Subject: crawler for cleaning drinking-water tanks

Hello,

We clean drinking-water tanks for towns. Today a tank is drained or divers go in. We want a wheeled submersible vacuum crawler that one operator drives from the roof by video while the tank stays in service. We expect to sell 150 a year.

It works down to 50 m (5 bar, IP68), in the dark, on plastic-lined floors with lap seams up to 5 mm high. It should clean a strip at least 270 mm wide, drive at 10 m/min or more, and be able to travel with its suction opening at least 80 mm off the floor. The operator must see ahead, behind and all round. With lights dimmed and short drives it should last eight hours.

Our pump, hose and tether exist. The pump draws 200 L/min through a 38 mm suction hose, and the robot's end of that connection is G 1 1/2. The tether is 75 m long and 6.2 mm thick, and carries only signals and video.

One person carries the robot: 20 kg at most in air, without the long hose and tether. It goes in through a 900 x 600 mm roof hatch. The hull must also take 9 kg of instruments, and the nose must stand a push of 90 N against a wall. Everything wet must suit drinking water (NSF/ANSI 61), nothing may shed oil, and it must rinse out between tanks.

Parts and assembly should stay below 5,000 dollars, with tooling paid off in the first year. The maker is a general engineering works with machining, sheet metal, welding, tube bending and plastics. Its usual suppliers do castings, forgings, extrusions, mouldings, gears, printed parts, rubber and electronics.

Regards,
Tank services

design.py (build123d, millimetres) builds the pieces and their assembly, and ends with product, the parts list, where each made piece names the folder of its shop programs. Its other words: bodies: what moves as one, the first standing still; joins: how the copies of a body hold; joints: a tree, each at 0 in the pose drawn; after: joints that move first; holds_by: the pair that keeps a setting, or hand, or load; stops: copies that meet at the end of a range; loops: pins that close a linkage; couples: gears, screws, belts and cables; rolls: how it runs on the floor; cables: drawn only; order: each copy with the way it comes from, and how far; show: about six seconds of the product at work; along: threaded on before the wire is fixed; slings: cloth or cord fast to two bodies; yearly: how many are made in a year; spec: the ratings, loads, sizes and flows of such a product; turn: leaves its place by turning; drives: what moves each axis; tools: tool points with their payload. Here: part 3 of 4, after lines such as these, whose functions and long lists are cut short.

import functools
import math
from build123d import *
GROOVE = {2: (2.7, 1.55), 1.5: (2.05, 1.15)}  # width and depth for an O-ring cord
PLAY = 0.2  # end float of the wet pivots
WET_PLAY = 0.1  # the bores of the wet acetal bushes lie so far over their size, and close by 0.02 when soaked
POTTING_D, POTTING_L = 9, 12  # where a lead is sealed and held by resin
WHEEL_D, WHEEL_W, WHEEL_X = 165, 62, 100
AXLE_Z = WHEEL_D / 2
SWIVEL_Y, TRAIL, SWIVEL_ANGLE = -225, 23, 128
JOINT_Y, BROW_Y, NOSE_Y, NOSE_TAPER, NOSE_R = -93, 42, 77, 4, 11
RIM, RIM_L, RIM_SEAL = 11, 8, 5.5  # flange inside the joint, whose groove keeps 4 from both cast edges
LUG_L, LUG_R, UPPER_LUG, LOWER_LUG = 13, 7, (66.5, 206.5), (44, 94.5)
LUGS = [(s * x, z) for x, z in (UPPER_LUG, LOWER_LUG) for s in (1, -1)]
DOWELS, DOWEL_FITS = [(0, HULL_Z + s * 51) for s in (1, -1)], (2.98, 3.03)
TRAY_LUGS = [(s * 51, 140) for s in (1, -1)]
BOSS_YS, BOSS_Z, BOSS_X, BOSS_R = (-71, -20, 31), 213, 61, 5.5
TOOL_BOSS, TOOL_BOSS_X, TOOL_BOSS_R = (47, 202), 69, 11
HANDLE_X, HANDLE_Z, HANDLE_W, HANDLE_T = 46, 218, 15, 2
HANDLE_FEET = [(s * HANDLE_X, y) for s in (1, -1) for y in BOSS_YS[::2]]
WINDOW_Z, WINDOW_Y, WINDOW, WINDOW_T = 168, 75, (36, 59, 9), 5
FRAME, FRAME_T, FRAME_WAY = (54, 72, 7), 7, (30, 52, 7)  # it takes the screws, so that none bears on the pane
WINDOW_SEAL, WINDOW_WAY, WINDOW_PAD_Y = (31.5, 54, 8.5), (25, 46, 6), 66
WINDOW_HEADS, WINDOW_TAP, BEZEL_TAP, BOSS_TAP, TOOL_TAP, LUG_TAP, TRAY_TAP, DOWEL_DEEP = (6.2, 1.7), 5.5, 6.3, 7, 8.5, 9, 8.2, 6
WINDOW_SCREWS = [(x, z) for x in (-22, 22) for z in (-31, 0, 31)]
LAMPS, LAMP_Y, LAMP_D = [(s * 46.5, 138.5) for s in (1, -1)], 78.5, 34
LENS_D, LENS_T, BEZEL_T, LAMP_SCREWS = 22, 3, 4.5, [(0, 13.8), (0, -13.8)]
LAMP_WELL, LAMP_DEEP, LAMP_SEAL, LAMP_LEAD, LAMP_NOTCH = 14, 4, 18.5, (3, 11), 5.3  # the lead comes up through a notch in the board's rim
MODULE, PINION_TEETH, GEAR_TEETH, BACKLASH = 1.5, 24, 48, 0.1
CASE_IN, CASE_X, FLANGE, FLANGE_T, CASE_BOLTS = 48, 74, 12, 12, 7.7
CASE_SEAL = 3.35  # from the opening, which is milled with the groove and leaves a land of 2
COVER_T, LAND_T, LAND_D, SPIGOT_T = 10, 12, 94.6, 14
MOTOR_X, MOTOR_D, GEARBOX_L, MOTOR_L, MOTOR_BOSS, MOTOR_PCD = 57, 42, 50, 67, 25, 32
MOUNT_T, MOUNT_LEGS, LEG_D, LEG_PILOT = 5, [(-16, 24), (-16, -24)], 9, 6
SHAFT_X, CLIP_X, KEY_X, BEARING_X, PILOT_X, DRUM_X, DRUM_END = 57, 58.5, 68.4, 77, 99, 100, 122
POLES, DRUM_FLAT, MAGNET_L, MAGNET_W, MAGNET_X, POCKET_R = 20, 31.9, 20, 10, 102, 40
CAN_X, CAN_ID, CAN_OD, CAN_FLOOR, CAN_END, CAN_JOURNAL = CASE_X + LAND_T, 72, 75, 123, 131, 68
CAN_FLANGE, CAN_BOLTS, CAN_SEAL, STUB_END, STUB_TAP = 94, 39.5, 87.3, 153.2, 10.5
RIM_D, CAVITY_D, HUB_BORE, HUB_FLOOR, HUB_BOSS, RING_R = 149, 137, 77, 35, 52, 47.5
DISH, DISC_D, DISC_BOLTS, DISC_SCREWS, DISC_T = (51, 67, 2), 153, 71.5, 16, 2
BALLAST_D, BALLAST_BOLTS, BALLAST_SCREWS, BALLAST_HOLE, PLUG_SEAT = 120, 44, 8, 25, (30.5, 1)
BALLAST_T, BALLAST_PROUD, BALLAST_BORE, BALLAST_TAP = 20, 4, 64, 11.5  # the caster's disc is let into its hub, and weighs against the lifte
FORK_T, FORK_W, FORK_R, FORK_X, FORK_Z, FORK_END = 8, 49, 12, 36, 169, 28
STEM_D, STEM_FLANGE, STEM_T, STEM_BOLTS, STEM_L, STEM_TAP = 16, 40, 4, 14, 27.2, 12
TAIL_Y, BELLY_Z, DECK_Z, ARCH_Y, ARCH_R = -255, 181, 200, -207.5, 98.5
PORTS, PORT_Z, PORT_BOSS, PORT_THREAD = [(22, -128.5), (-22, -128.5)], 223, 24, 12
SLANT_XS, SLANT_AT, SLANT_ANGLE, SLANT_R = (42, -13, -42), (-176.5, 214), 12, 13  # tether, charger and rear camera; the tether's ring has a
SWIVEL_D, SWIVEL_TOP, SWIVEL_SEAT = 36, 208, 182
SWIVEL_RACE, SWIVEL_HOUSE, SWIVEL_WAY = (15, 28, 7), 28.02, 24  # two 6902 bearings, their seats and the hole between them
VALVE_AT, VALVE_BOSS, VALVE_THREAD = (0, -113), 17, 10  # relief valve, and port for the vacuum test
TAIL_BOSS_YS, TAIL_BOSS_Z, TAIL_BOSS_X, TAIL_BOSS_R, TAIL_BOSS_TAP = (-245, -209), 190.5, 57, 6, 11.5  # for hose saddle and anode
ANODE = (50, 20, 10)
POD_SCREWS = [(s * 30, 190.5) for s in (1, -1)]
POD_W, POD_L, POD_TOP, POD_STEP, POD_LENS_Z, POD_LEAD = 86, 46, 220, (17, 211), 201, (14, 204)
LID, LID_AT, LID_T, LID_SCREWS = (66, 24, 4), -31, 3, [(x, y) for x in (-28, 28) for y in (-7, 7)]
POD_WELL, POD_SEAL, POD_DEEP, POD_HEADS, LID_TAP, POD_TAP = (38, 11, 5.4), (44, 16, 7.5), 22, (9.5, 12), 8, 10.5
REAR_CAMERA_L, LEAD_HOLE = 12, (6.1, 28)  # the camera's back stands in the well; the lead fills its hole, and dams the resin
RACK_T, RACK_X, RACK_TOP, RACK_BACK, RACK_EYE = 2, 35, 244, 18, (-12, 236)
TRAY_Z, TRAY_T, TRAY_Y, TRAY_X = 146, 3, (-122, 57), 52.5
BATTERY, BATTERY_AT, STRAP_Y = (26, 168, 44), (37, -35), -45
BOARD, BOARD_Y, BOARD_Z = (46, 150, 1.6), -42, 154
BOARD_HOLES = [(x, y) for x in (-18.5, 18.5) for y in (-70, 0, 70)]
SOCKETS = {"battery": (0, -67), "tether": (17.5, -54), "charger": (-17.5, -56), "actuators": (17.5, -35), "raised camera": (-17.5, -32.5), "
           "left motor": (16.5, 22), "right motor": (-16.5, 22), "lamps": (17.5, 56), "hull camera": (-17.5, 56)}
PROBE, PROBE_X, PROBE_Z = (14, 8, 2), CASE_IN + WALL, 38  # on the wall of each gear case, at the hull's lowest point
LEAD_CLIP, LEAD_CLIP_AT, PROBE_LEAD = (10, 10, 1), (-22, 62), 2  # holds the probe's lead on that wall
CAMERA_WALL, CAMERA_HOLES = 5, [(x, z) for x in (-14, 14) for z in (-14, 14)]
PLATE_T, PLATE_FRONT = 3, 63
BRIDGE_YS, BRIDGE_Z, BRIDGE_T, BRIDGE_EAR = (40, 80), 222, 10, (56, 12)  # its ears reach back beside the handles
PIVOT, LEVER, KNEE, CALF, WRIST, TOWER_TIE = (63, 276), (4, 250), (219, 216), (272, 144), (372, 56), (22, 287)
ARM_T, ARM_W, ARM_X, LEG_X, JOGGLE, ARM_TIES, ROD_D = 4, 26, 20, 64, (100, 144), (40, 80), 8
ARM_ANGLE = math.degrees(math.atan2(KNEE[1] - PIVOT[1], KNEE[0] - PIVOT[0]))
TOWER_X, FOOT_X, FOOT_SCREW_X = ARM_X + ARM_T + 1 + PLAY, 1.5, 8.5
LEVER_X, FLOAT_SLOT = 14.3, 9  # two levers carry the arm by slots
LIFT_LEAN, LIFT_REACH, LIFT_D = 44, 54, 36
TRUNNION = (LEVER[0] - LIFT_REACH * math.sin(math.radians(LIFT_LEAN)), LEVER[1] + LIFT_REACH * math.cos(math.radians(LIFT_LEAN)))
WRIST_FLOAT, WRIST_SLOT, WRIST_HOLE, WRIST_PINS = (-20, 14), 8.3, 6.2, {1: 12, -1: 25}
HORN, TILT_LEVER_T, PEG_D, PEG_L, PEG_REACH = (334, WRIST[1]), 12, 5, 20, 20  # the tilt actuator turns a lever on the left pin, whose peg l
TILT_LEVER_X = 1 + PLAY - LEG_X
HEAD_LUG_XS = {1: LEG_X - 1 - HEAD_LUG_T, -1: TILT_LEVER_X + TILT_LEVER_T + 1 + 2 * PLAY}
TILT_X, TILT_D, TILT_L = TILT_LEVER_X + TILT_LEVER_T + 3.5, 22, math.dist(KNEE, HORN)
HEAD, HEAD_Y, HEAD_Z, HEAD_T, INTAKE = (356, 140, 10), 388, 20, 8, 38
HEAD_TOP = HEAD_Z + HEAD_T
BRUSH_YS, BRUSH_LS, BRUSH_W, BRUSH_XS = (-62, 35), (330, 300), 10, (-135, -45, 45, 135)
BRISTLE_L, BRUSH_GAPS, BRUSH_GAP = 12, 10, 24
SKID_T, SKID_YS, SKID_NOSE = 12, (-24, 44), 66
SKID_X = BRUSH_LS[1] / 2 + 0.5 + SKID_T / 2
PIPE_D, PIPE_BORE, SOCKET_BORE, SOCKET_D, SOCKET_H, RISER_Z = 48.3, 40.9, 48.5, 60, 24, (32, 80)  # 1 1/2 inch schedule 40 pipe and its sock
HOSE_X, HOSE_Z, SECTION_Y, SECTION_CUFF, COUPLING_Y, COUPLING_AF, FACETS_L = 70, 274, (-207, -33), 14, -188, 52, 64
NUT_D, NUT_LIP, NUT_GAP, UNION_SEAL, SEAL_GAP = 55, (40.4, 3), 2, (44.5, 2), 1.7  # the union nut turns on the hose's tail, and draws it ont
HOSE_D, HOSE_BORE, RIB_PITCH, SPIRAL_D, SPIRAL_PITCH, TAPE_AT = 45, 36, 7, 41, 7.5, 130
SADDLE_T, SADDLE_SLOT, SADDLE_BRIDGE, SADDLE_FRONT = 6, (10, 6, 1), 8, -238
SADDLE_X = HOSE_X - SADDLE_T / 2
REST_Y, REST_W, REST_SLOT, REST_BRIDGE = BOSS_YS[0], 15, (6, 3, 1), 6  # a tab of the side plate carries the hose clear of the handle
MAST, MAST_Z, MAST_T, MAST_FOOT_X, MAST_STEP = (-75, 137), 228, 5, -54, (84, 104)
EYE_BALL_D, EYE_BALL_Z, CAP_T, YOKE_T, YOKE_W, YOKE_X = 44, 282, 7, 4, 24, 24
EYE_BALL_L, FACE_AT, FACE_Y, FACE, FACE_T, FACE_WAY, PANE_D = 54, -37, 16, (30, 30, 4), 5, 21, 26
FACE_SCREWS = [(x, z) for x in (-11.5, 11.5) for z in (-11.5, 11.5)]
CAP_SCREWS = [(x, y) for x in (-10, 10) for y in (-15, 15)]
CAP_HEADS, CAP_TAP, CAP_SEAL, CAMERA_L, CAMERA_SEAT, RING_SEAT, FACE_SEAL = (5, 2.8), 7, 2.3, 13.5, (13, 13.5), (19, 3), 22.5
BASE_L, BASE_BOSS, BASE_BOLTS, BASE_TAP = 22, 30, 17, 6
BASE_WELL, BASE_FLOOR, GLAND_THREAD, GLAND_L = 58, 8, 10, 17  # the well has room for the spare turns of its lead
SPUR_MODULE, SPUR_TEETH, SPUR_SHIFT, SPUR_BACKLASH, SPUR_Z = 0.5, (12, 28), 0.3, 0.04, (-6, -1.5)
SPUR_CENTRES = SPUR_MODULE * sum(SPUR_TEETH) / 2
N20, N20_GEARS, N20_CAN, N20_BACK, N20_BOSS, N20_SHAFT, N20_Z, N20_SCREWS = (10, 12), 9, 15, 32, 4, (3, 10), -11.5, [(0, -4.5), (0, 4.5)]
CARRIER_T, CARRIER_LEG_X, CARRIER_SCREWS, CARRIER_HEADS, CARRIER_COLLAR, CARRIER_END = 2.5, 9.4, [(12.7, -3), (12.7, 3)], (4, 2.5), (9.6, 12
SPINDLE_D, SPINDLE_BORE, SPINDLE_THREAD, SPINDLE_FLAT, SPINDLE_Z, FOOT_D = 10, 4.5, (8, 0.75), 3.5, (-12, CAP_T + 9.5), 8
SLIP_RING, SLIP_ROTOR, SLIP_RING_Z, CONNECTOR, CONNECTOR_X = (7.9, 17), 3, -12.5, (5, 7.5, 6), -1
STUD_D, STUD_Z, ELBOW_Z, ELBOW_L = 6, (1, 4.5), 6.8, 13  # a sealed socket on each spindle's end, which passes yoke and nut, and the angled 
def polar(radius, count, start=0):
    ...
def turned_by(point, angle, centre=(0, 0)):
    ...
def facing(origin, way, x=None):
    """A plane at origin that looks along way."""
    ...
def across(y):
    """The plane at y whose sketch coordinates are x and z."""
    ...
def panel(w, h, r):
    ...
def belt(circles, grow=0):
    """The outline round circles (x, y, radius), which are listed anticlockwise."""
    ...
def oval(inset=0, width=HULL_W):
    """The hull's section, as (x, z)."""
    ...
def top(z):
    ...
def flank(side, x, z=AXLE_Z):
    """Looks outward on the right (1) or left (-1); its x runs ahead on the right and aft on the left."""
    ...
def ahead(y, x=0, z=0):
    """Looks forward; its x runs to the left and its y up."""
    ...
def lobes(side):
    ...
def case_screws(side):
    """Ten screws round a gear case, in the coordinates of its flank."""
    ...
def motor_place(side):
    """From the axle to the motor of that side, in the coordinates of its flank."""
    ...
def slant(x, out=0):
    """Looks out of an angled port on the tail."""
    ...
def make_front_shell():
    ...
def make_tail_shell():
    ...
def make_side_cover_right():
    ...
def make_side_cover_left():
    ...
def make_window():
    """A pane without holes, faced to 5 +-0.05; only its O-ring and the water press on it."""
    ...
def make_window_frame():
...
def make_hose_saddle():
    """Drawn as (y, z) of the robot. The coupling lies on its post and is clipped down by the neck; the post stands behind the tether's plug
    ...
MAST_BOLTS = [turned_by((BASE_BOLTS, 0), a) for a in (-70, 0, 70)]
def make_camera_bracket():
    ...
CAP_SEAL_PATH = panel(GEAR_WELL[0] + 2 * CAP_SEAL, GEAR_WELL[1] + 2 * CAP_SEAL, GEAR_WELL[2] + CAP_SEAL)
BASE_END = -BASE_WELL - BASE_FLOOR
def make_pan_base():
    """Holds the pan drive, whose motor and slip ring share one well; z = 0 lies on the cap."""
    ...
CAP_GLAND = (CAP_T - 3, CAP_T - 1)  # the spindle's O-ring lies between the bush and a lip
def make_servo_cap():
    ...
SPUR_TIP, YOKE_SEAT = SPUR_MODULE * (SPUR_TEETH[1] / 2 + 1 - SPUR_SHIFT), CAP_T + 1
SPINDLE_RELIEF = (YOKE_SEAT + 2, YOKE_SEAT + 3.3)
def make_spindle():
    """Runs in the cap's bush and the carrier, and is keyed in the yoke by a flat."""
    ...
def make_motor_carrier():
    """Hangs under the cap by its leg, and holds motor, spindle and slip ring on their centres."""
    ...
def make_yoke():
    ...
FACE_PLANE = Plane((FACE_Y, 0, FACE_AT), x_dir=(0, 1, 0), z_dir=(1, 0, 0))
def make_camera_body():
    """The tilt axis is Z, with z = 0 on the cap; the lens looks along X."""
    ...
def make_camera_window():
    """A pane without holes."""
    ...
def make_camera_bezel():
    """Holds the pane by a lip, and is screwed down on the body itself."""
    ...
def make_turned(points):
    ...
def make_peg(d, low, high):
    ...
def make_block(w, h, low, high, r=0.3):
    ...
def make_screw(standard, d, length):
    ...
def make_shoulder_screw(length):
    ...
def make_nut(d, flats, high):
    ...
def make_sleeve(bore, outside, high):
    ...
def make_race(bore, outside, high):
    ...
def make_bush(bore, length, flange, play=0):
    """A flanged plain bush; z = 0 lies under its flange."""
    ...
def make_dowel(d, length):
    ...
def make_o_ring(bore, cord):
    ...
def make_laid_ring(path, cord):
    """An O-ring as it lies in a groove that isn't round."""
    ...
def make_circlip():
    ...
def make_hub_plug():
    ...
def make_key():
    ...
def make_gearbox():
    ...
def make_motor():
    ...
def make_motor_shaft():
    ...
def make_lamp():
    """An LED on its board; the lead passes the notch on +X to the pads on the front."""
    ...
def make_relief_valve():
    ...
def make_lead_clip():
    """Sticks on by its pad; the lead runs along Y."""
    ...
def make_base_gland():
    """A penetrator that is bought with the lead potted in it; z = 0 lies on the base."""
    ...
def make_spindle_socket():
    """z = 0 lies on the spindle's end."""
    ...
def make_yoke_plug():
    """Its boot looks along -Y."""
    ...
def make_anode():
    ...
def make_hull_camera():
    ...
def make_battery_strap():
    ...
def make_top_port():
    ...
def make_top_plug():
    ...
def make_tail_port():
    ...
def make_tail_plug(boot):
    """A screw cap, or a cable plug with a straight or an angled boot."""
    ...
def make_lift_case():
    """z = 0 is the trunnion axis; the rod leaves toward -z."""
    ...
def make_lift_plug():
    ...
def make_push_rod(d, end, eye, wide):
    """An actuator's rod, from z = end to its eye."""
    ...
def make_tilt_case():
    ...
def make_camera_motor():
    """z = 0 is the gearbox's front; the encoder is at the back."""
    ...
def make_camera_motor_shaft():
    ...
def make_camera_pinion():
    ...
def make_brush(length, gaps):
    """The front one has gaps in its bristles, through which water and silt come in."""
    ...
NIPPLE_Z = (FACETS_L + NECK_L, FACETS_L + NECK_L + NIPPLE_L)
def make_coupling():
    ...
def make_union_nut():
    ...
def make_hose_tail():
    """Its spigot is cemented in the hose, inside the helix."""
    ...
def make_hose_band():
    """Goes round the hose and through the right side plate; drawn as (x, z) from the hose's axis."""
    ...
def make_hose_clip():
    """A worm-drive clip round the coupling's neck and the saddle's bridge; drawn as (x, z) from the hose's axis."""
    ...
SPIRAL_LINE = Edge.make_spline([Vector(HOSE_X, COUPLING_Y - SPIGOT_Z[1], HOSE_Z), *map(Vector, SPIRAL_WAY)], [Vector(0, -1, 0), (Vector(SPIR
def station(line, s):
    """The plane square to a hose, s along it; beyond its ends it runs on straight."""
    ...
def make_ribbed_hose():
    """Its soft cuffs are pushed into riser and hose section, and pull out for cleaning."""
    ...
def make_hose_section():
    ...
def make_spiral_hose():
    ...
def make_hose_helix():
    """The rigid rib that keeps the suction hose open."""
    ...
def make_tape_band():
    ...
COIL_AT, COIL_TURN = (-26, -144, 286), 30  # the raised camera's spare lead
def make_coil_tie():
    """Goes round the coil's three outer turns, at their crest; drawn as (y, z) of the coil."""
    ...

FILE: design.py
# ---------------------------------------------------------------- where the pieces lie
def spots(plane, points=((0, 0),), z=0):
    place = plane.location if isinstance(plane, Plane) else plane
    return [place * Pos(x, y, z) for x, y in points]


def both(places):
    """Places on the right side, then on the left."""
    return [place for side in SIDES for place in places(side)]


SIDES = (1, -1)
FLIP = Rot(180, 0, 0)
AXLE = {s: flank(s, 0).location for s in SIDES}
SHAFT = {s: AXLE[s] * Location((0, 0, 0), motor_place(s).orientation) for s in SIDES}
MOTOR = {s: AXLE[s] * motor_place(s) * Pos(0, 0, MOTOR_X) for s in SIDES}
PINION = {s: AXLE[s] * motor_place(s) * Rot(0, 0, 180 / PINION_TEETH) for s in SIDES}
POLE_TURNS = [Rot(0, 0, 360 * k / POLES) for k in range(POLES)]
WINDOW_SEAT = ahead(WINDOW_Y, 0, WINDOW_Z).location
POD = Pos(0, TAIL_Y - RACK_T, 0)
POD_LID = POD * Pos(0, LID_AT, POD_TOP)
PORTHOLES = [ahead(LAMP_Y, x, z).location for x, z in LAMPS] + [POD * POD_LENS.location]
HULL_CAMERA = ahead(TRAY_Y[1] - CAMERA_WALL, 0, WINDOW_Z).location
CASTER = Pos(0, SWIVEL_Y, 0) * Rot(0, 0, SWIVEL_ANGLE)
STEMS = [CASTER * Pos(0, 0, FORK_Z + FORK_T), CASTER * Plane((FORK_X, -TRAIL, AXLE_Z), x_dir=(0, 1, 0), z_dir=(-1, 0, 0)).location]
STEM_ENDS = [place * Pos(0, 0, STEM_T + length) for place, length in zip(STEMS, (STEM_L, AXLE_L))]
CASTER_WHEEL = STEMS[1] * Pos(0, 0, STEM_T + 1)
ARM = Pos(0, *PIVOT) * Rot(ARM_ANGLE, 0, 0)
TIE_AT = [turned_by((y, 0), ARM_ANGLE, PIVOT) for y in ARM_TIES]
LIFT = Pos(0, *TRUNNION) * Rot(LIFT_LEAN, 0, 0)
TILT = facing((TILT_X, *KNEE), (0, HORN[0] - KNEE[0], HORN[1] - KNEE[1])).location * Rot(0, 0, 180)
VACUUM = Pos(0, HEAD_Y, 0)
BRIDGE_AT = Pos(0, 0, BRIDGE_Z)
PAN = Pos(*MAST, MAST_Z)
NECK = Plane((MAST[0] + YOKE_X - 1 - CAP_T, MAST[1], EYE_BALL_Z), x_dir=(0, 1, 0), z_dir=(1, 0, 0)).location
GAZE = -20
CAMERA = NECK * Rot(0, 0, GAZE)
CAMERA_FACE = CAMERA * FACE_PLANE.location
CAMERA_DRIVES = (PAN, CAMERA)
CAMERA_MOTORS = [place * Pos(-SPUR_CENTRES, 0, N20_Z) for place in CAMERA_DRIVES]
CAMERA_PINIONS = [place * Rot(0, 0, (180 + turn * SPUR_TEETH[1]) / SPUR_TEETH[0]) for place, turn in zip(CAMERA_MOTORS, (0, GAZE))]
SWIVEL_BEARINGS = [Pos(0, SWIVEL_Y, z) for z in (SWIVEL_SEAT, SWIVEL_TOP - SWIVEL_RACE[2])]
SPINDLE_ENDS = [PAN * Pos(0, 0, SPINDLE_Z[1]), NECK * Pos(0, 0, SPINDLE_Z[1]) * Rot(0, 0, -90)]
RING_END = SLIP_RING_Z - SLIP_RING[1]
POD_CONNECTOR = POD * flank(1, 0, POD_TOP - 8).location * Pos(LID_AT + POD_WELL[1] / 2 - CONNECTOR[0] / 2, 0)  # on the front wall of the pod's well
COUPLING = across(COUPLING_Y).location * Pos(HOSE_X, HOSE_Z)
COIL_PLACE = Pos(*COIL_AT) * Rot(0, 0, COIL_TURN)
SEAL_DROP = {cord: cord / 2 - deep for cord, (_, deep) in GROOVE.items()}


def pin(side, x, point):
    """Looks outward through a point (y, z) of the robot."""
    return flank(side, x, point[1]).location * Pos(side * point[0], 0)


ROLLER_PINS = [pin(s, SKID_X + SKID_T / 2, (HEAD_Y + y, z)) for s in SIDES for y, z in ROLLER_AXLES]
WRIST_ENDS = {s: pin(s, LEG_X, WRIST) for s in SIDES}


if __name__ == "__main__":
    cover_screw, wheel_screw, m5_button, m4_button = make_screw("ISO4762", 3, 16), make_screw("ISO10642", 3, 8), make_screw("ISO7380", 5, 12), make_screw("ISO7380", 4, 16)
    inner_magnet, outer_magnet = make_block(3, MAGNET_W, MAGNET_X, MAGNET_X + MAGNET_L, 0.1), make_block(5, MAGNET_W, MAGNET_X, MAGNET_X + MAGNET_L, 0.1)
    tyre, handle, bezel, lens, side_plate, tail_port, top_port, top_plug = make_tyre(), make_handle(), make_lamp_bezel(), make_lens(), make_side_plate(), make_tail_port(), make_top_port(), make_top_plug()
    gear, pinion, hollow_shaft, housing, fixed_shaft, mount = make_gear(), make_pinion(), make_hollow_shaft(), make_drive_housing(), make_fixed_shaft(), make_motor_mount()
    hub, liner, wheel_cover, gearbox, motor, motor_shaft = make_drive_hub(), make_wheel_liner(), make_wheel_cover(), make_gearbox(), make_motor(), make_motor_shaft()
    spacer, tower_rod, arm_rod, skid, guard = make_plate_spacer(), make_tower_rod(), make_arm_rod(), make_skid(), make_gear_guard()
    cap, spindle, carrier, shoulder_screw, strap = make_servo_cap(), make_spindle(), make_motor_carrier(), make_shoulder_screw(10), make_battery_strap()
    lever, roller, lamp = make_lift_lever(), make_head_roller(), make_lamp()
    caster_bush, arm_bush = make_bush(STEM_D, 12, 24, WET_PLAY), make_bush(ROD_D, 5.5, 15, WET_PLAY)

    assembly = Compound(children=[
        Pos(0, 0, 0) * make_front_shell(),  # Front shell-1
        Pos(0, 0, 0) * make_tail_shell(),  # Tail shell-1
        across(JOINT_Y).offset(SEAL_DROP[2]).location * make_laid_ring(oval(RIM_SEAL), 2),  # Hull seal-1
        *[p * make_dowel(3, 10) for p in spots(across(JOINT_Y), DOWELS, -5)],  # Dowel
        *[p * make_screw("ISO4762", 5, 20) for p in spots(across(JOINT_Y - LUG_L), LUGS)],  # Hull screw
        WINDOW_SEAT * Pos(0, 0, SEAL_DROP[2]) * make_laid_ring(panel(*WINDOW_SEAL), 2),  # Window seal-1
        WINDOW_SEAT * make_window(),  # Window-1
        WINDOW_SEAT * make_window_frame(),  # Window frame-1
        *[p * make_screw("ISO7380", 3, 10) for p in spots(WINDOW_SEAT, WINDOW_SCREWS, FRAME_T - WINDOW_HEADS[1])],  # Window screw
        *[p * Pos(0, 0, -LAMP_DEEP) * Rot(0, 0, 90 - 90 * s) * lamp for s, p in zip(SIDES, PORTHOLES)],  # Lamp
        *[p * Pos(0, 0, SEAL_DROP[1.5]) * make_o_ring(17, 1.5) for p in PORTHOLES],  # Lens seal
        *[p * lens for p in PORTHOLES],  # Lens
        *[p * bezel for p in PORTHOLES],  # Lamp bezel
        *[p * make_screw("ISO7380", 3, 10) for place in PORTHOLES for p in spots(place, LAMP_SCREWS, BEZEL_T)],  # Bezel screw
        *[Pos(s * HANDLE_X, BOSS_YS[1], HANDLE_Z) * handle for s in SIDES],  # Handle
        *[p * make_screw("ISO7380", 4, 8) for p in spots(top(HANDLE_Z + HANDLE_T), HANDLE_FEET)],  # Handle screw

        Pos(0, 0, 0) * make_tray(),  # Tray-1
        *[p * make_screw("ISO7380", 4, 10) for p in spots(across(JOINT_Y - 3), TRAY_LUGS)],  # Tray screw
        *[Pos(s * BATTERY_AT[0], BATTERY_AT[1], TRAY_Z + TRAY_T) * make_block(*BATTERY[:2], 0, BATTERY[2], 2) for s in SIDES],  # Battery
        *[across(STRAP_Y).location * Pos(s * BATTERY_AT[0], TRAY_Z + (TRAY_T + BATTERY[2]) / 2) * strap for s in SIDES],  # Battery strap
        Pos(0, BOARD_Y, BOARD_Z) * make_main_board(),  # Main board-1
        *[p * make_screw("TAPPING", 2.9, 9.5) for p in spots(Pos(0, BOARD_Y, BOARD_Z + BOARD[2]), BOARD_HOLES)],  # Board screw
        HULL_CAMERA * make_hull_camera(),  # Hull camera-1
        *[p * FLIP * make_screw("TAPPING", 2.2, 6.5) for p in spots(HULL_CAMERA, CAMERA_HOLES, -1.6)],  # Camera screw
        *[flank(s, PROBE_X, PROBE_Z).location * make_block(*PROBE[:2], 0, PROBE[2], 1) for s in SIDES],  # Leak probe
        *[pin(s, PROBE_X, LEAD_CLIP_AT) * make_lead_clip() for s in SIDES],  # Lead clip

        Pos(*PORTS[0], PORT_Z) * top_port,  # Top port-1
        Pos(*PORTS[1], PORT_Z) * top_port,  # Camera port-1
        Pos(*PORTS[0], PORT_Z) * top_plug,  # Top plug-1
        Pos(*PORTS[1], PORT_Z) * top_plug,  # Camera plug-1
        Pos(*VALVE_AT, PORT_Z) * make_relief_valve(),  # Relief valve-1
        flank(-1, TAIL_BOSS_X, TAIL_BOSS_Z).location * Pos(-sum(TAIL_BOSS_YS) / 2, 0) * make_anode(),  # Anode-1
        *[pin(-1, TAIL_BOSS_X + ANODE[2], (y, TAIL_BOSS_Z)) * make_screw("ISO7380", 5, 20) for y in TAIL_BOSS_YS],  # Anode screw
        slant(SLANT_XS[0]).location * tail_port,  # Tail port-1
        slant(SLANT_XS[1]).location * tail_port,  # Charger port-1
        slant(SLANT_XS[2]).location * tail_port,  # Accessory port-1
        slant(SLANT_XS[0]).location * make_tail_plug("straight"),  # Tether plug-1
        slant(SLANT_XS[1]).location * make_tail_plug(None),  # Charger cap-1
        slant(SLANT_XS[2]).location * make_tail_plug("angled"),  # Angled plug-1
        Pos(0, TAIL_Y, 0) * make_accessory_bracket(),  # Accessory bracket-1
        *[pin(s, RACK_X, (TAIL_Y + RACK_EYE[0], RACK_EYE[1])) * make_screw("ISO7380", 6, 10) for s in SIDES],  # Accessory screw
        *[pin(s, RACK_X - RACK_T, (TAIL_Y + RACK_EYE[0], RACK_EYE[1])) * FLIP * make_nut(6, 10, 5.2) for s in SIDES],  # Accessory nut
        POD * make_rear_pod(),  # Rear pod-1
        *[p * make_screw("ISO4762", 5, 45) for p in spots(POD * across(POD_HEADS[1] - POD_L).location, POD_SCREWS)],  # Pod screw
        PORTHOLES[2] * make_turned([(0, -REAR_CAMERA_L), (LAMP_WELL / 2 - 0.05, -REAR_CAMERA_L, -0.6), (LAMP_WELL / 2 - 0.05, -0.2, -1), (0, -0.2)]),  # Rear camera-1
        POD_CONNECTOR * make_block(*CONNECTOR[:2], 0, CONNECTOR[2]),  # Pod connector-1
        POD_LID * Pos(0, 0, SEAL_DROP[1.5]) * make_laid_ring(panel(*POD_SEAL), 1.5),  # Lid seal-1
        POD * across(0).location * Pos(*POD_LEAD) * make_sleeve(LEAD_HOLE[0], POTTING_D - 0.05, POTTING_L),  # Pod potting-1
        POD_LID * make_pod_lid(),  # Pod lid-1
        *[p * make_screw("ISO7380", 3, 10) for p in spots(POD_LID, LID_SCREWS, LID_T)],  # Lid screw

        flank(1, CASE_X).location * make_side_cover_right(),  # Side cover right-1
        flank(-1, CASE_X).location * make_side_cover_left(),  # Side cover left-1
        *[flank(1, CASE_X + SEAL_DROP[2]).location * p * make_laid_ring(belt(lobes(1), CASE_SEAL), 2) for p in (Pos(0, 0, 0), Pos(0, 0, -2 * (CASE_X + SEAL_DROP[2])))],  # Case seal
        *[p * cover_screw for p in both(lambda s: spots(AXLE[s], case_screws(s), CASE_X + COVER_T))],  # Cover screw
        *[AXLE[s] * Pos(0, 0, CAN_X + SEAL_DROP[2]) * make_o_ring(85, 2) for s in SIDES],  # Housing seal
        *[AXLE[s] * housing for s in SIDES],  # Drive housing
        *[p * FLIP * make_screw("ISO10642", 3, 18) for p in both(lambda s: spots(AXLE[s], polar(CAN_BOLTS, 6), CASE_X))],  # Housing screw
        *[AXLE[s] * fixed_shaft for s in SIDES],  # Fixed shaft
        *[AXLE[s] * Pos(0, 0, CAN_END - 3.5) * make_o_ring(11.5, 1.5) for s in SIDES],  # Shaft seal
        *[AXLE[s] * Pos(0, 0, CAN_FLOOR - 6) * make_nut(12, 18, 6) for s in SIDES],  # Shaft nut
        *[AXLE[s] * Pos(0, 0, BEARING_X) * make_race(25, 28.8, 7) for s in SIDES],  # Main bearing inner
        *[AXLE[s] * Pos(0, 0, BEARING_X) * make_race(29.2, 37, 7) for s in SIDES],  # Main bearing outer
        *[AXLE[s] * Pos(0, 0, PILOT_X) * make_race(10, 12.9, 5) for s in SIDES],  # Pilot bearing inner
        *[AXLE[s] * Pos(0, 0, PILOT_X) * make_race(13.3, 19, 5) for s in SIDES],  # Pilot bearing outer
        *[SHAFT[s] * hollow_shaft for s in SIDES],  # Hollow shaft
        *[SHAFT[s] * turn * Pos(DRUM_FLAT + 1.52, 0) * inner_magnet for s in SIDES for turn in POLE_TURNS],  # Inner magnet
        *[SHAFT[s] * Plane.YZ.location * Pos(0, KEY_X) * make_key() for s in SIDES],  # Key
        *[SHAFT[s] * gear for s in SIDES],  # Gear
        *[SHAFT[s] * Pos(0, 0, CLIP_X + 0.05) * make_circlip() for s in SIDES],  # Circlip
        *[PINION[s] * pinion for s in SIDES],  # Pinion
        *[PINION[s] * Pos(0, 0, CASE_X) * FLIP * make_bush(12, 9, 20) for s in SIDES],  # Pinion bush
        *[MOTOR[s] * guard for s in SIDES],  # Gear guard
        *[MOTOR[s] * mount for s in SIDES],  # Motor mount
        *[MOTOR[s] * gearbox for s in SIDES],  # Gearbox
        *[MOTOR[s] * motor for s in SIDES],  # Motor
        *[PINION[s] * Pos(0, 0, MOTOR_X) * motor_shaft for s in SIDES],  # Motor shaft
        *[p * make_screw("ISO10642", 4, 12) for p in both(lambda s: spots(MOTOR[s], polar(MOTOR_PCD / 2, 4, 45), MOUNT_T))],  # Motor screw
        *[p * FLIP * make_screw("ISO4762", 3, 20) for p in both(lambda s: spots(MOTOR[s], MOUNT_LEGS, 3))],  # Mount screw

        *[SHAFT[s] * Pos(0, 0, WHEEL_X) * hub for s in SIDES],  # Drive hub
        *[SHAFT[s] * turn * Pos(POCKET[0], 0) * outer_magnet for s in SIDES for turn in POLE_TURNS],  # Outer magnet
        *[AXLE[s] * liner for s in SIDES],  # Wheel liner
        *[AXLE[s] * Pos(0, 0, WHEEL_X + HUB_BOSS) * make_bush(12, 12, 20, WET_PLAY) for s in SIDES],  # Wheel bush
        *[AXLE[s] * Pos(0, 0, STUB_END) * make_sleeve(5.3, 20, 1.2) for s in SIDES],  # Wheel washer
        *[AXLE[s] * Pos(0, 0, STUB_END + 1.2) * make_screw("ISO7380", 5, 10) for s in SIDES],  # Wheel bolt
        *[SHAFT[s] * Pos(0, 0, WHEEL_X + WHEEL_W) * wheel_cover for s in SIDES],  # Wheel cover
        *[p * wheel_screw for p in both(lambda s: spots(SHAFT[s], polar(DISC_BOLTS, DISC_SCREWS), WHEEL_X + WHEEL_W + DISC_T))],  # Wheel screw
        *[p * tyre for p in [AXLE[1] * Pos(0, 0, s * (WHEEL_X + WHEEL_W / 2)) for s in SIDES] + [CASTER_WHEEL * Pos(0, 0, WHEEL_W / 2)]],  # Tyre

        CASTER * make_caster_bracket(),  # Caster bracket-1
        STEMS[0] * make_caster_stem(),  # Caster stem-1
        STEMS[1] * make_caster_axle(),  # Caster axle-1
        *[p * FLIP * make_screw("ISO10642", 4, 12) for place in STEMS for p in spots(place, polar(STEM_BOLTS, 3, 180), -FORK_T)],  # Stem screw
        *[p * make_race(SWIVEL_RACE[0], 19.2, SWIVEL_RACE[2]) for p in SWIVEL_BEARINGS],  # Swivel bearing inner
        *[p * make_race(19.6, *SWIVEL_RACE[1:]) for p in SWIVEL_BEARINGS],  # Swivel bearing outer
        SWIVEL_BEARINGS[0] * Pos(0, 0, SWIVEL_RACE[2]) * make_sleeve(15.2, 18, SWIVEL_TOP - SWIVEL_SEAT - 2 * SWIVEL_RACE[2]),  # Swivel spacer-1
        *[p * caster_bush for p in (CASTER_WHEEL * FLIP, CASTER_WHEEL * Pos(0, 0, CASTER_BOSS))],  # Caster bush
        STEM_ENDS[0] * make_sleeve(6.4, 18, 1.6),  # Swivel washer-1
        STEM_ENDS[1] * make_sleeve(6.4, 25, 1.5),  # Stem washer-1
        *[p * Pos(0, 0, washer) * make_screw("ISO4017", 6, 12) for p, washer in zip(STEM_ENDS, (1.6, 1.5))],  # Stem bolt
        CASTER_WHEEL * make_caster_hub(),  # Caster hub-1
        CASTER_WHEEL * Pos(0, 0, CASTER_BOSS) * make_caster_disc(),  # Caster disc-1
        *[p * make_screw("ISO10642", 4, 30) for p in spots(CASTER_WHEEL, polar(BALLAST_BOLTS, BALLAST_SCREWS), CASTER_BOSS + BALLAST_T)],  # Disc screw
        CASTER_WHEEL * Pos(0, 0, CASTER_BOSS + BALLAST_T - PLUG_SEAT[1]) * make_hub_plug(),  # Hub plug-1

        *[Plane.YZ.offset(x).location * side_plate for x in (TOOL_BOSS_X, -TOOL_BOSS_X - PLATE_T)],  # Side plate
        *[pin(s, BOSS_X, at) * spacer for s in SIDES for at in SIDE_PLATE_SCREWS[:2]],  # Plate spacer
        *[pin(s, TOOL_BOSS_X + PLATE_T, at) * make_screw("ISO7380", 4, 16) for s in SIDES for at in SIDE_PLATE_SCREWS[:2]],  # Plate screw
        *[pin(s, TOOL_BOSS_X + PLATE_T, TOOL_BOSS) * make_screw("ISO7380", 6, 10) for s in SIDES],  # Tool screw
        BRIDGE_AT * make_arm_bridge(),  # Arm bridge-1
        *[pin(s, TOOL_BOSS_X + PLATE_T, at) * make_screw("ISO7380", 5, 10) for s in SIDES for at in SIDE_PLATE_SCREWS[2:]],  # Bridge screw
        Pos(0, 0, 0) * make_tower_right(),  # Tower right-1
        Pos(0, 0, 0) * make_tower_left(),  # Tower left-1
        *[p * m5_button for p in spots(BRIDGE_AT, FOOT_SCREWS, BRIDGE_T + PLATE_T)],  # Foot screw
        *[pin(1, 0, at) * tower_rod for at in (PIVOT, TOWER_TIE)],  # Tower rod
        *[pin(s, TOWER_X + PLATE_T, at) * m5_button for s in SIDES for at in (PIVOT, TOWER_TIE)],  # Tower screw
        *[pin(s, TOWER_X, TRUNNION) * FLIP * arm_bush for s in SIDES],  # Trunnion bush
        ARM * make_arm_right(),  # Arm right-1
        ARM * make_arm_left(),  # Arm left-1
        *[pin(1, 0, at) * arm_rod for at in TIE_AT],  # Arm rod
        pin(1, 0, KNEE) * make_knee_rod(),  # Knee rod-1
        *[pin(s, x + ARM_T, at) * m5_button for s in SIDES for x, at in zip((ARM_X, ARM_X, LEG_X), (*TIE_AT, KNEE))],  # Arm screw
        *[pin(s, ARM_X + ARM_T, PIVOT) * arm_bush for s in SIDES],  # Arm bush
        *[ARM * Plane.YZ.offset(x).location * lever for x in (LEVER_X, -LEVER_X - ARM_T)],  # Lift lever
        *[pin(s, LEVER_X + ARM_T, PIVOT) * arm_bush for s in SIDES],  # Lever bush
        pin(1, 0, LEVER) * make_lever_pin(),  # Lever pin-1
        *[pin(s, LEVER_X + ARM_T, LEVER) * m5_button for s in SIDES],  # Lever screw
        LIFT * make_lift_case(),  # Lift actuator-1
        LIFT * make_lift_plug(),  # Lift plug-1
        LIFT * make_push_rod(10, 20, -LIFT_REACH, 10),  # Lift rod-1
        TILT * make_tilt_case(),  # Tilt actuator-1
        TILT * make_push_rod(8, 112, TILT_L, 4.6),  # Tilt rod-1
        *[p * arm_bush for p in (pin(1, 5, LEVER), pin(-1, 5, LEVER), pin(-1, 2.3 - TILT_X, HORN))],  # Eye bush
        WRIST_ENDS[1] * FLIP * make_shoulder_screw(WRIST_PINS[1]),  # Wrist screw right-1
        WRIST_ENDS[-1] * FLIP * make_shoulder_screw(WRIST_PINS[-1]),  # Wrist screw left-1
        *[WRIST_ENDS[s] * Pos(0, 0, ARM_T) * make_nut(6, 10, 5.2) for s in SIDES],  # Wrist nut
        Plane.YZ.offset(TILT_LEVER_X).location * make_tilt_lever(),  # Tilt lever-1
        *[p * arm_bush for p in (pin(-1, -TILT_LEVER_X, WRIST), pin(1, TILT_LEVER_X + TILT_LEVER_T, WRIST))],  # Wrist bush
        pin(1, TILT_LEVER_X, PEG) * make_dowel(PEG_D, PEG_L),  # Tilt peg-1
        pin(1, TILT_LEVER_X + TILT_LEVER_T, HORN) * shoulder_screw,  # Pivot screw-1

        VACUUM * Pos(0, 0, HEAD_Z) * make_head_plate(),  # Head plate-1
        VACUUM * Pos(0, BRUSH_YS[0], 0) * make_brush(BRUSH_LS[0], 0),  # Rear brush-1
        VACUUM * Pos(0, BRUSH_YS[1], 0) * make_brush(BRUSH_LS[1], BRUSH_GAPS),  # Front brush-1
        *[VACUUM * Plane.YZ.offset(s * SKID_X - SKID_T / 2).location * skid for s in SIDES],  # Skid
        *[p * Pos(0, 0, PLAY) * roller for p in ROLLER_PINS],  # Head roller
        *[p * shoulder_screw for p in ROLLER_PINS],  # Roller screw
        *[p * m4_button for p in spots(VACUUM, BRUSH_SCREWS + SKID_SCREWS, HEAD_TOP)],  # Head screw

        VACUUM * Plane.YZ.offset(HEAD_LUG_XS[1]).location * make_head_lug(),  # Head lug-1
        VACUUM * Plane.YZ.offset(HEAD_LUG_XS[-1]).location * make_tilt_lug(),  # Tilt lug-1
        *[p * FLIP * m4_button for p in spots(VACUUM, HEAD_LUG_SCREWS, HEAD_Z)],  # Lug screw
        VACUUM * Pos(0, 0, HEAD_TOP) * make_intake_socket(),  # Intake socket-1
        VACUUM * Pos(0, 0, RISER_Z[0]) * make_riser(),  # Riser-1
        Pos(0, 0, 0) * make_ribbed_hose(),  # Ribbed hose-1
        across(SECTION_Y[1]).location * Pos(HOSE_X, HOSE_Z) * make_hose_section(),  # Hose section-1
        across(REST_Y).location * Pos(HOSE_X, HOSE_Z) * make_hose_band(),  # Hose band-1
        COUPLING * make_coupling(),  # Coupling-1
        COUPLING * Pos(0, 0, NIPPLE_Z[1] + (SEAL_GAP - UNION_SEAL[1]) / 2) * make_sleeve(INTAKE, *UNION_SEAL),  # Union seal-1
        COUPLING * make_hose_tail(),  # Hose tail-1
        COUPLING * make_union_nut(),  # Union nut-1
        Plane.YZ.offset(SADDLE_X).location * make_hose_saddle(),  # Hose saddle-1
        *[pin(1, TAIL_BOSS_X, (y, TAIL_BOSS_Z)) * make_sleeve(5.3, 12, SADDLE_X - TAIL_BOSS_X) for y in TAIL_BOSS_YS],  # Saddle spacer
        *[pin(1, SADDLE_X + SADDLE_T, (y, TAIL_BOSS_Z)) * make_screw("ISO7380", 5, 25) for y in TAIL_BOSS_YS],  # Saddle screw
        across(NECK_Y).location * Pos(HOSE_X, HOSE_Z) * make_hose_clip(),  # Hose clip-1
        Pos(0, 0, 0) * make_spiral_hose(),  # Spiral hose-1
        Pos(0, 0, 0) * make_hose_helix(),  # Hose helix-1
        station(SPIRAL_LINE, TAPE_AT).location * make_tape_band(),  # Tape band-1

        Pos(0, 0, 0) * make_camera_bracket(),  # Camera bracket-1
        *[p * m5_button for p in spots(BRIDGE_AT, MAST_SCREWS, BRIDGE_T + MAST_T)],  # Mast screw
        PAN * make_pan_base(),  # Pan base-1
        *[p * FLIP * make_screw("ISO7380", 3, 10) for p in spots(PAN, MAST_BOLTS, -BASE_L - MAST_T)],  # Base screw
        PAN * Pos(0, 0, BASE_END) * FLIP * make_base_gland(),  # Base gland-1
        *[p * cap for p in CAMERA_DRIVES],  # Servo cap
        *[p * Pos(0, 0, SEAL_DROP[1.5]) * make_laid_ring(CAP_SEAL_PATH, 1.5) for p in CAMERA_DRIVES],  # Cap seal
        *[p * Pos(0, 0, sum(CAP_GLAND) / 2) * make_o_ring(SPINDLE_D, 1.5) for p in CAMERA_DRIVES],  # Spindle seal
        *[p * FLIP * make_bush(SPINDLE_D, 5, 18) for p in CAMERA_DRIVES],  # Spindle bush
        *[p * make_screw("ISO4762", 2.5, 10) for place in CAMERA_DRIVES for p in spots(place, CAP_SCREWS, CAP_T - CAP_HEADS[1])],  # Cap screw
        *[p * spindle for p in (PAN, NECK)],  # Spindle
        *[p * make_spindle_socket() for p in SPINDLE_ENDS],  # Spindle socket
        *[p * make_yoke_plug() for p in SPINDLE_ENDS],  # Yoke plug
        *[p * Pos(0, 0, CAP_T) * make_sleeve(10.2, 18, 1 - PLAY) for p in CAMERA_DRIVES],  # Thrust washer
        *[p * carrier for p in CAMERA_DRIVES],  # Motor carrier
        *[p * FLIP * make_screw("ISO4762", 2, 12) for place in CAMERA_DRIVES for p in spots(place, CARRIER_SCREWS, N20_Z + CARRIER_HEADS[1])],  # Carrier screw
        *[p * make_camera_motor() for p in CAMERA_MOTORS],  # Camera motor
        *[p * make_camera_motor_shaft() for p in CAMERA_PINIONS],  # Camera motor shaft
        *[p * Pos(0, 0, N20_SHAFT[1] - 5) * make_camera_pinion() for p in CAMERA_PINIONS],  # Camera pinion
        *[p * make_screw("ISO4762", 1.6, 4) for place in CAMERA_MOTORS for p in spots(place, N20_SCREWS, CARRIER_T)],  # Camera motor screw
        *[p * Pos(0, 0, SLIP_RING_Z) * make_peg(SLIP_RING[0], -SLIP_RING[1], 0) for p in CAMERA_DRIVES],  # Slip ring
        *[p * Pos(0, 0, SLIP_RING_Z) * make_peg(SPINDLE_BORE - 0.1, 0.1, SLIP_ROTOR) for p in (PAN, NECK)],  # Slip ring rotor
        *[p * Pos(CONNECTOR_X, 0, RING_END) * make_block(*CONNECTOR[:2], -CONNECTOR[2], 0) for p in CAMERA_DRIVES],  # Drive connector
        PAN * Pos(0, 0, YOKE_SEAT) * make_yoke(),  # Yoke-1
        *[p * Pos(0, 0, YOKE_SEAT + YOKE_T) * make_nut(8, 13, 4) for p in (PAN, NECK)],  # Yoke nut
        CAMERA * make_camera_body(),  # Camera body-1
        CAMERA_FACE * make_turned([(0, -CAMERA_L), (6.45, -CAMERA_L), (6.45, -4), (5.5, -4), (5.5, -0.5, -0.8), (0, -0.5)]),  # Raised camera-1
        CAMERA_FACE * Pos(0, 0, -3) * make_sleeve(11, 18.8, 2.2),  # Floodlight-1
        CAMERA_FACE * Pos(0, 0, SEAL_DROP[1.5]) * make_o_ring(21, 1.5),  # Face seal-1
        CAMERA_FACE * make_camera_window(),  # Camera window-1
        CAMERA_FACE * make_camera_bezel(),  # Camera bezel-1
        *[p * make_screw("ISO4762", 2, 8) for p in spots(CAMERA_FACE, FACE_SCREWS, FACE_T)],  # Face screw
        COIL_PLACE * Plane.YZ.location * make_coil_tie(),  # Coil tie-1
    ])


# ---------------------------------------------------------------- the product
def copies(name, first, last=None):
    return [f"{name}-{k}" for k in range(first, (last or first) + 1)]


def share(name, k, each=1):
    """The copies that belong to the k-th of several like groups."""
    return copies(name, (k - 1) * each + 1, k * each)


def where(place, x=0, y=0, z=0):
    return [round(v, 3) for v in (place * Pos(x, y, z)).position]


def way_of(place, x=0, y=0, z=1):
    return [round(v, 5) for v in (place * Pos(x, y, z)).position - place.position]


def made(name, material, finish, **more):
    return {name: {"folder": name.lower().replace(" ", "_"), "material": material, "finish": finish, **more}}


def bought(name, what, finish=None, material=None, grams=None, **more):
    return {name: {key: value for key, value in {"bought": what, "finish": finish, "material": material, "grams": grams, **more}.items() if value}}


def thread(male, d, pitch, low, high, x=0, y=0):
    return {"male": male, "d": d, "pitch": pitch, "from": [x, y, low], "to": [x, y, high]}


def step(names, way=None, travel=40, **more):
    names = [names] if isinstance(names, str) else names
    return {"put": names, **({"from": list(way), "travel": travel} if way else {}), **more}


def group(name, *steps):
    return {"group": name, "steps": list(steps)}


def lead(d, stops, start=None, end=None, finish="black rubber"):
    """A cable through stops, which are points on the hull, (body, point) or (body, point, direction)."""
    stops = [stop if isinstance(stop[0], str) else ("hull", stop) for stop in stops]
    points = [Vector(*stop[1]) for stop in stops]
    legs = [(b - a).normalized() for a, b in zip(points, points[1:])]
    ways = [Vector(*start) if start else legs[0], *((a + b).normalized() for a, b in zip(legs, legs[1:])), Vector(*end) if end else legs[-1]]
    return {"d": d, "finish": finish, "through": [[stop[0], [round(v, 1) for v in point], [round(v, 3) for v in (*stop[2:], way)[0]]] for stop, point, way in zip(stops, points, ways)]}


def socket(name, beside=0):
    return (SOCKETS[name][0], BOARD_Y + SOCKETS[name][1] + beside, BOARD_Z + BOARD[2])


def to_board(name, d, stops, start=None, beside=0, finish="black plastic"):
    x, y, z = socket(name, beside)
    return lead(d, [*stops, ("hull", (x, y, z + 14), DOWN), (x, y, z)], start, DOWN, finish)


def over_battery(side, y):
    """Leads from the front shell go aft along the tray, and come up beside it at y, so that it can be drawn out with its plugs in."""
    return [(side * 57.5, y + 20, 150), (side * 57.5, y, 170), (side * 53.5, y, 193), (side * 38, y + 2, 203)]


def lamp_wire(side, x, z, pole, finish):
    """One of a lamp's two wires, which run side by side."""
    x, by = x - side * LAMP_NOTCH, 0.65 * pole
    way = [(side * 53, 53, 142), (side * 58, 34, 150), *over_battery(side, -62), (15 + 2 * side, 0, 197)]
    return to_board("lamps", 1.2, [(x, LAMP_Y - LAMP_DEEP + 1.6, z + by), ("hull", (x, 67, z + by), AFT), *((a, b + by, c + by) for a, b, c in way)], AFT, 2.5 * side + 1.25 * pole, finish)


def service_turn(x, drift, first):
    """A spare turn of a lead in the tail, which lets the hull be opened."""
    return [(x + math.copysign(1, x) * drift * (k - first) / 4, *turned_by((0, 17), -90 * k, (-141, 188))) for k in range(first, 5)]


def motor_wire(name, side, pole, finish):
    """One of a motor's two wires; its terminals lie in the other side's gear case, outside the guard."""
    way, by = {1: [(66, 20, 128), (58, 2, 140)], -1: [(-66, -45, 101), (-58, -33, 119)]}[side], 0.9 * pole
    x, y, z = where(MOTOR[-side], 0, 13.8 * pole, -GEARBOX_L - MOTOR_L - 5.5)
    stops = [(x, y, z), *((a + by * side, b, c) for a, b, c in way[pole < 0:]), *((a, b + by, c + by) for a, b, c in (*over_battery(side, -55), (side * 20, -34, 195)))]
    return to_board(name, 1.6, stops, beside=2 * pole, finish=finish)


def spare_turns(body, place, first, last):
    """One and a half turns of a lead in a camera drive's well, which let the drive be drawn out and unplugged."""
    return [(body, where(place, *turned_by((7, 0), 90 * k, (-7, 0)), first + (last - first) * (k - 1) / 6), way_of(place, *turned_by((0, 1), 90 * k), (last - first) / 66)) for k in range(1, 8)]


def along_hose(offset, first, last):
    places = [station(SPIRAL_LINE, first + (last - first) * k / 3).location for k in range(4)]
    return [("hull", where(place, *offset), way_of(place)) for place in places]


UP, DOWN, AHEAD, AFT, RIGHT, LEFT = (0, 0, 1), (0, 0, -1), (0, 1, 0), (0, -1, 0), (1, 0, 0), (-1, 0, 0)
BLACK, BRIGHT, STEEL = "black anodised", "aluminium", "stainless steel"
CAST, BAR, SHEET, A4, EPDM = "aluminium A356", "aluminium 6061-T6", "aluminium 5052-H32", "stainless steel 316", "rubber EPDM"
GEAR_STEEL, ACETAL = "case-hardening steel 16MnCr5", "acetal (POM)"
GEARMOTOR = "planetary gear motor 42 mm, 24 V, 60 rpm, 5 N m"
LIFT_UNIT = "submersible electric linear actuator 18 V, 600 N, 2.5 mm/s, stroke 25, trunnion mount, self-locking, with end switches"
TILT_UNIT = "submersible electric linear actuator 18 V, 150 N, 5 mm/s, stroke 25, self-locking, with end switches"
CAMERA_MOTOR = "micro metal gear motor N20, 12 V, 30 rpm, with encoder"
SLIP_UNIT = "capsule slip ring 7.9 mm, 8 ways, 1 A"
SWIVEL_BEARING = "BEARING 6902 2RS, stainless, with food-grade grease"
RING_CAMERA = "miniature camera module 13 mm with 19 mm LED ring, 12-24 V 3.5 W"
SUCTION_HOSE = "PVC suction hose 38 mm with rigid helix"
TOP_PORTS, TOP_PINS = ("Top port", "Camera port"), ("4 pins, key A, 5 A", "10 pins, key B, 1.5 A")
TAIL_PORTS, TAIL_PINS = ("Tail port", "Charger port", "Accessory port"), ("6 pins, key C, 2 A", "2 pins, key D, 5 A", "3 pins, key E, 2 A")
SIDE_NAME = {1: "right", 2: "left"}
LOCKED = " with locking patch"
SHAKEN = ("Motor screw", "Mount screw", "Housing screw", "Shaft nut", "Wheel bolt", "Stem screw", "Stem bolt", "Tower screw", "Arm screw", "Lever screw", "Yoke nut", "Carrier screw", "Camera motor screw", "Wrist nut")  # they hold what turns or shakes
SCREWS = {"Hull screw": "ISO4762 M5x20", "Window screw": "ISO7380 M3x10", "Bezel screw": "ISO7380 M3x10", "Handle screw": "ISO7380 M4x8", "Tray screw": "ISO7380 M4x10", "Board screw": "TAPPING 2.9x9.5",
          "Camera screw": "TAPPING 2.2x6.5", "Pod screw": "ISO4762 M5x45", "Lid screw": "ISO7380 M3x10", "Cover screw": "ISO4762 M3x16", "Housing screw": "ISO10642 M3x18", "Shaft nut": "ISO4035 M12x1",
          "Motor screw": "ISO10642 M4x12", "Mount screw": "ISO4762 M3x20", "Wheel bolt": "ISO7380 M5x10", "Wheel screw": "ISO10642 M3x8", "Stem screw": "ISO10642 M4x12", "Stem bolt": "ISO4017 M6x12",
          "Disc screw": "ISO10642 M4x30", "Plate screw": "ISO7380 M4x16", "Tool screw": "ISO7380 M6x10", "Bridge screw": "ISO7380 M5x10", "Foot screw": "ISO7380 M5x12", "Tower screw": "ISO7380 M5x12",
          "Arm screw": "ISO7380 M5x12", "Head screw": "ISO7380 M4x16", "Lug screw": "ISO7380 M4x16", "Mast screw": "ISO7380 M5x12", "Base screw": "ISO7380 M3x10", "Cap screw": "ISO4762 M2.5x10",
          "Yoke nut": "ISO4035 M8x0.75", "Face screw": "ISO4762 M2x8", "Dowel": "ISO2338 3x10", "Lever screw": "ISO7380 M5x12", "Saddle screw": "ISO7380 M5x25", "Anode screw": "ISO7380 M5x20",
          "Carrier screw": "ISO4762 M2x12", "Camera motor screw": "ISO4762 M1.6x4", "Swivel washer": "large washer M6 x 18", "Wrist nut": "ISO4032 M6", "Tilt peg": "ISO2338 5x20",
          "Accessory screw": "ISO7380 M6x10", "Accessory nut": "ISO4032 M6"}
SEALS = {"Hull seal": "O-ring 126 x 2", "Window seal": "O-ring 47 x 2", "Case seal": "O-ring 123 x 2", "Lid seal": "O-ring 32 x 1.5", "Lens seal": "ORING 17x1.5", "Housing seal": "ORING 85x2",
         "Shaft seal": "ORING 11.5x1.5", "Cap seal": "O-ring 32 x 1.5", "Spindle seal": "ORING 10x1.5", "Face seal": "ORING 21x1.5", "Union seal": "flat seal 38 x 44.5 x 2, for a G1 1/2 union"}
DRY_BUSHES = {"Pinion bush": (12, 9, 20), "Spindle bush": (10, 5, 18)}
WET_BUSHES = {"Wheel bush": (12, 12, 20), "Caster bush": (16, 12, 24), **{f"{place} bush": (8, 5.5, 15) for place in ("Trunnion", "Arm", "Eye", "Lever", "Wrist")}}
PIECES = [
    made("Front shell", CAST, "black paint"), made("Tail shell", CAST, "black paint", threads=[thread(False, d, 1, PORT_Z - 9, PORT_Z, *at) for d, at in [(VALVE_THREAD, VALVE_AT), *((PORT_THREAD, port) for port in PORTS)]]),
    made("Side cover right", BAR, BLACK), made("Side cover left", BAR, BLACK), made("Window", "acrylic", "clear"), made("Lens", "acrylic", "clear"), made("Lamp bezel", BAR, BLACK),
    made("Handle", A4, STEEL), made("Tray", "PA12", "dark grey plastic"), made("Main board", "FR4", "green"), made("Accessory bracket", SHEET, BLACK), made("Rear pod", BAR, BLACK),
    made("Pod lid", SHEET, BLACK), made("Drive housing", BAR, BLACK), made("Fixed shaft", A4, STEEL, threads=[thread(True, 12, 1, STUB_THREAD, CAN_FLOOR - 1)]), made("Hollow shaft", "steel C45", "blackened steel"),
    made("Gear", GEAR_STEEL, "steel"), made("Pinion", GEAR_STEEL, "steel"), made("Motor mount", BAR, BRIGHT), made("Drive hub", BAR, BLACK), made("Wheel liner", ACETAL, "white plastic"),
    made("Wheel cover", SHEET, BLACK), made("Tyre", EPDM, "black rubber"), made("Caster bracket", SHEET, BLACK), made("Caster stem", A4, STEEL), made("Caster axle", A4, STEEL),
    made("Caster hub", BAR, BLACK), made("Caster disc", A4, STEEL), made("Side plate", SHEET, BLACK), made("Plate spacer", BAR, BLACK), made("Arm bridge", BAR, BLACK),
    made("Tower right", SHEET, BLACK), made("Tower left", SHEET, BLACK), made("Tower rod", A4, STEEL), made("Arm right", SHEET, BLACK), made("Arm left", SHEET, BLACK), made("Arm rod", A4, STEEL),
    made("Knee rod", A4, STEEL), made("Head plate", "acrylic", "clear"), made("Skid", ACETAL, "white plastic"), made("Head lug", ACETAL, "black plastic"), made("Intake socket", "acrylic", "clear"),
    made("Riser", "PVC", "#9b9498 plastic"), made("Camera bracket", SHEET, BLACK), made("Pan base", BAR, BLACK, threads=[thread(False, GLAND_THREAD, 1, BASE_END, -BASE_WELL)]), made("Servo cap", BAR, BRIGHT),
    made("Yoke", SHEET, BLACK), made("Camera body", BAR, BRIGHT), made("Camera window", "acrylic", "clear"),
    made("Spindle", A4, STEEL, threads=[thread(True, *SPINDLE_THREAD, SPINDLE_RELIEF[1], SPINDLE_Z[1])]), made("Motor carrier", BAR, BLACK),
    made("Lift lever", SHEET, BLACK), made("Lever pin", A4, STEEL), made("Head roller", ACETAL, "white plastic"), made("Hose saddle", SHEET, BLACK),
    made("Window frame", BAR, BLACK), made("Camera bezel", BAR, BRIGHT), made("Gear guard", "PA12", "dark grey plastic"), made("Tilt lever", BAR, BLACK), made("Tilt lug", "copolyester", "clear"),
    *(bought(name, what + LOCKED * (name in SHAKEN), STEEL, A4) for name, what in SCREWS.items()),
    *(bought(name, what, "black rubber", EPDM) for name, what in SEALS.items()),
    *(bought(name, f"flanged plain bush {d} x {d + 2} x {long}, flange {flange}, plastic", "dark grey plastic", "filled pa6 with solid lubricant") for name, (d, long, flange) in DRY_BUSHES.items()),
    *(bought(name, f"flanged plain bush {d} x {d + 2} x {long}, flange {flange}, acetal, bore D11 when fitted", "dark grey plastic", ACETAL) for name, (d, long, flange) in WET_BUSHES.items()),
    bought("Pod potting", "polyurethane potting resin, cast round the lead", "black rubber", "polyurethane"),
    bought("Base gland", "cable penetrator M10 x 1 with O-ring, sold potted on its 10-core lead", BLACK, "aluminium", 7, threads=[thread(True, GLAND_THREAD, 1, -BASE_FLOOR, 0)]),
    bought("Spindle socket", "sealed miniature socket M6 x 0.5, 8 pins, keyed, 1 A", STEEL, A4, 1.5, threads=[thread(True, STUD_D, 0.5, *STUD_Z)]),
    bought("Yoke plug", "angled underwater miniature plug M6 x 0.5 with coupling ring, 8 pins, moulded on its jumper", "black rubber", "brass in polyurethane", 2, threads=[thread(False, STUD_D, 0.5, *STUD_Z)]),
    *(bought(name, f"keyed micro connector, socket and plug, {ways} ways, 1 A", "white plastic", "PA66", 0.3) for name, ways in (("Drive connector", 10), ("Pod connector", 3))),
    bought("Lead clip", "adhesive cable clip for a 2 mm lead", "white plastic", "PA66", 0.2), bought("Thrust washer", "PTFE thrust washer 10 x 18 x 0.8", "white plastic", "PTFE"),
    bought("Lamp", "white LED on a 13 mm aluminium board, 6 V 4.2 W, 450 lm", "white plastic", "aluminium", 2),
    bought("Battery", "LiFePO4 battery block 9.6 V 4.5 Ah with protection, balancer and thermistor", "#2a56a8 plastic", "lithium iron phosphate cells", 400),
    bought("Battery strap", "hook-and-loop strap 12 mm", "black fabric", "nylon webbing", 3, flexible=True),
    bought("Hull camera", "board camera 32 mm, 1/3 inch CCD, 700 lines, 90 degree lens, 5 V 1 W", "black plastic", "FR4 and ABS", 22),
    bought("Rear camera", "miniature camera module 14 mm, 5 V 0.5 W", "black plastic", "ABS", 5),
    bought("Raised camera", RING_CAMERA, "black plastic", "ABS", 6),
    bought("Floodlight", RING_CAMERA, "white plastic", "aluminium", 2),
    bought("Leak probe", "water leak probe, two bare contacts on a 14 x 8 tab", "green", "FR4", 0.5),
    # No plug fits another port: each has its own number of pins and its own key
    *(bought(name, f"underwater bulkhead socket M12 x 1 with O-ring, {pins}", STEEL, A4, 36, threads=[thread(True, 12, 1, -9, 0), thread(False, 16, 1, 11, 20)]) for name, pins in zip(TOP_PORTS, TOP_PINS)),
    *(bought(name, f"underwater cable plug M16 x 1, {pins}", "black rubber", "brass in polyurethane", 14, threads=[thread(True, 16, 1, 11, 20)]) for name, pins in zip(("Top plug", "Camera plug"), TOP_PINS)),
    *(bought(name, f"underwater bulkhead connector M12 x 1 with O-ring, {pins}", STEEL, A4, 50, threads=[thread(True, 12, 1, -9, 0), thread(True, 18, 1, 26, 34)]) for name, pins in zip(TAIL_PORTS, TAIL_PINS)),
    *(bought(name, what, "black rubber", "brass in polyurethane", 16, threads=[thread(False, 18, 1, 26, 34)])
      for name, what in (("Tether plug", f"underwater tether plug M18 x 1 with strain relief, {TAIL_PINS[0]}"), ("Charger cap", "sealing cap M18 x 1"), ("Angled plug", f"angled underwater cable plug M18 x 1, {TAIL_PINS[2]}"))),
    bought("Relief valve", "pressure relief valve M10 x 1 with O-ring, opens at 0.7 bar, takes a vacuum test plug", BLACK, "aluminium", 7, threads=[thread(True, VALVE_THREAD, 1, -8, 0)]),
    bought("Anode", "magnesium anode for fresh water, 50 x 20 x 10", "grey zinc steel", "magnesium", 17),
    bought("Swivel bearing inner", SWIVEL_BEARING, STEEL, "stainless steel 420", 6), bought("Swivel bearing outer", SWIVEL_BEARING, STEEL, "stainless steel 420", 10),
    bought("Swivel spacer", "bearing spacer 15 x 18 x 12", STEEL, A4), bought("Saddle spacer", "spacer 5.3 x 12 x 10, anodised", BLACK, "aluminium"),
    bought("Main bearing inner", "BEARING 6805"), bought("Main bearing outer", "BEARING 6805"), bought("Pilot bearing inner", "BEARING 6800"), bought("Pilot bearing outer", "BEARING 6800"),
    bought("Inner magnet", "neodymium block magnet 20 x 10 x 3, N52", "nickel", "neodymium", 4.5), bought("Outer magnet", "neodymium block magnet 20 x 10 x 5, N52, epoxy coated", "black paint", "neodymium", 7.5),
    bought("Key", "parallel key DIN 6885 A 6 x 6 x 16", "steel", "steel C45", 4.2), bought("Circlip", "shaft circlip DIN 471 20 x 1.2", "blackened steel", "spring steel", 1.3),
    bought("Gearbox", GEARMOTOR, "steel", "steel and zinc", 350, threads=[thread(False, 4, 0.7, 0, -8, *at) for at in polar(MOTOR_PCD / 2, 4, 45)]),
    bought("Motor", GEARMOTOR, "grey zinc steel", "zinc steel", 340), bought("Motor shaft", GEARMOTOR, "steel", "steel C45", 12),
    bought("Wheel washer", "penny washer M5 x 20", STEEL, A4), bought("Stem washer", "penny washer M6 x 25", STEEL, A4), bought("Hub plug", "hole plug 25 mm, flat head 30, panel 0.8 to 3.2", "black plastic", "PA66", 2),
    bought("Lift actuator", LIFT_UNIT, STEEL, A4, 230), bought("Lift plug", LIFT_UNIT, "black rubber", "polyurethane", 8), bought("Lift rod", LIFT_UNIT, STEEL, A4, 35),
    bought("Tilt actuator", TILT_UNIT, BLACK, "aluminium", 150), bought("Tilt rod", TILT_UNIT, STEEL, A4, 35),
    *(bought(name, f"shoulder screw 8 x {long}, M6, ISO 7379, stainless" + LOCKED, STEEL, A4, grams, threads=[thread(True, 6, 1, -11, -2.6)])
      for name, long, grams in (("Pivot screw", 10, 11), ("Roller screw", 10, 11), ("Wrist screw right", WRIST_PINS[1], 12), ("Wrist screw left", WRIST_PINS[-1], 17))),
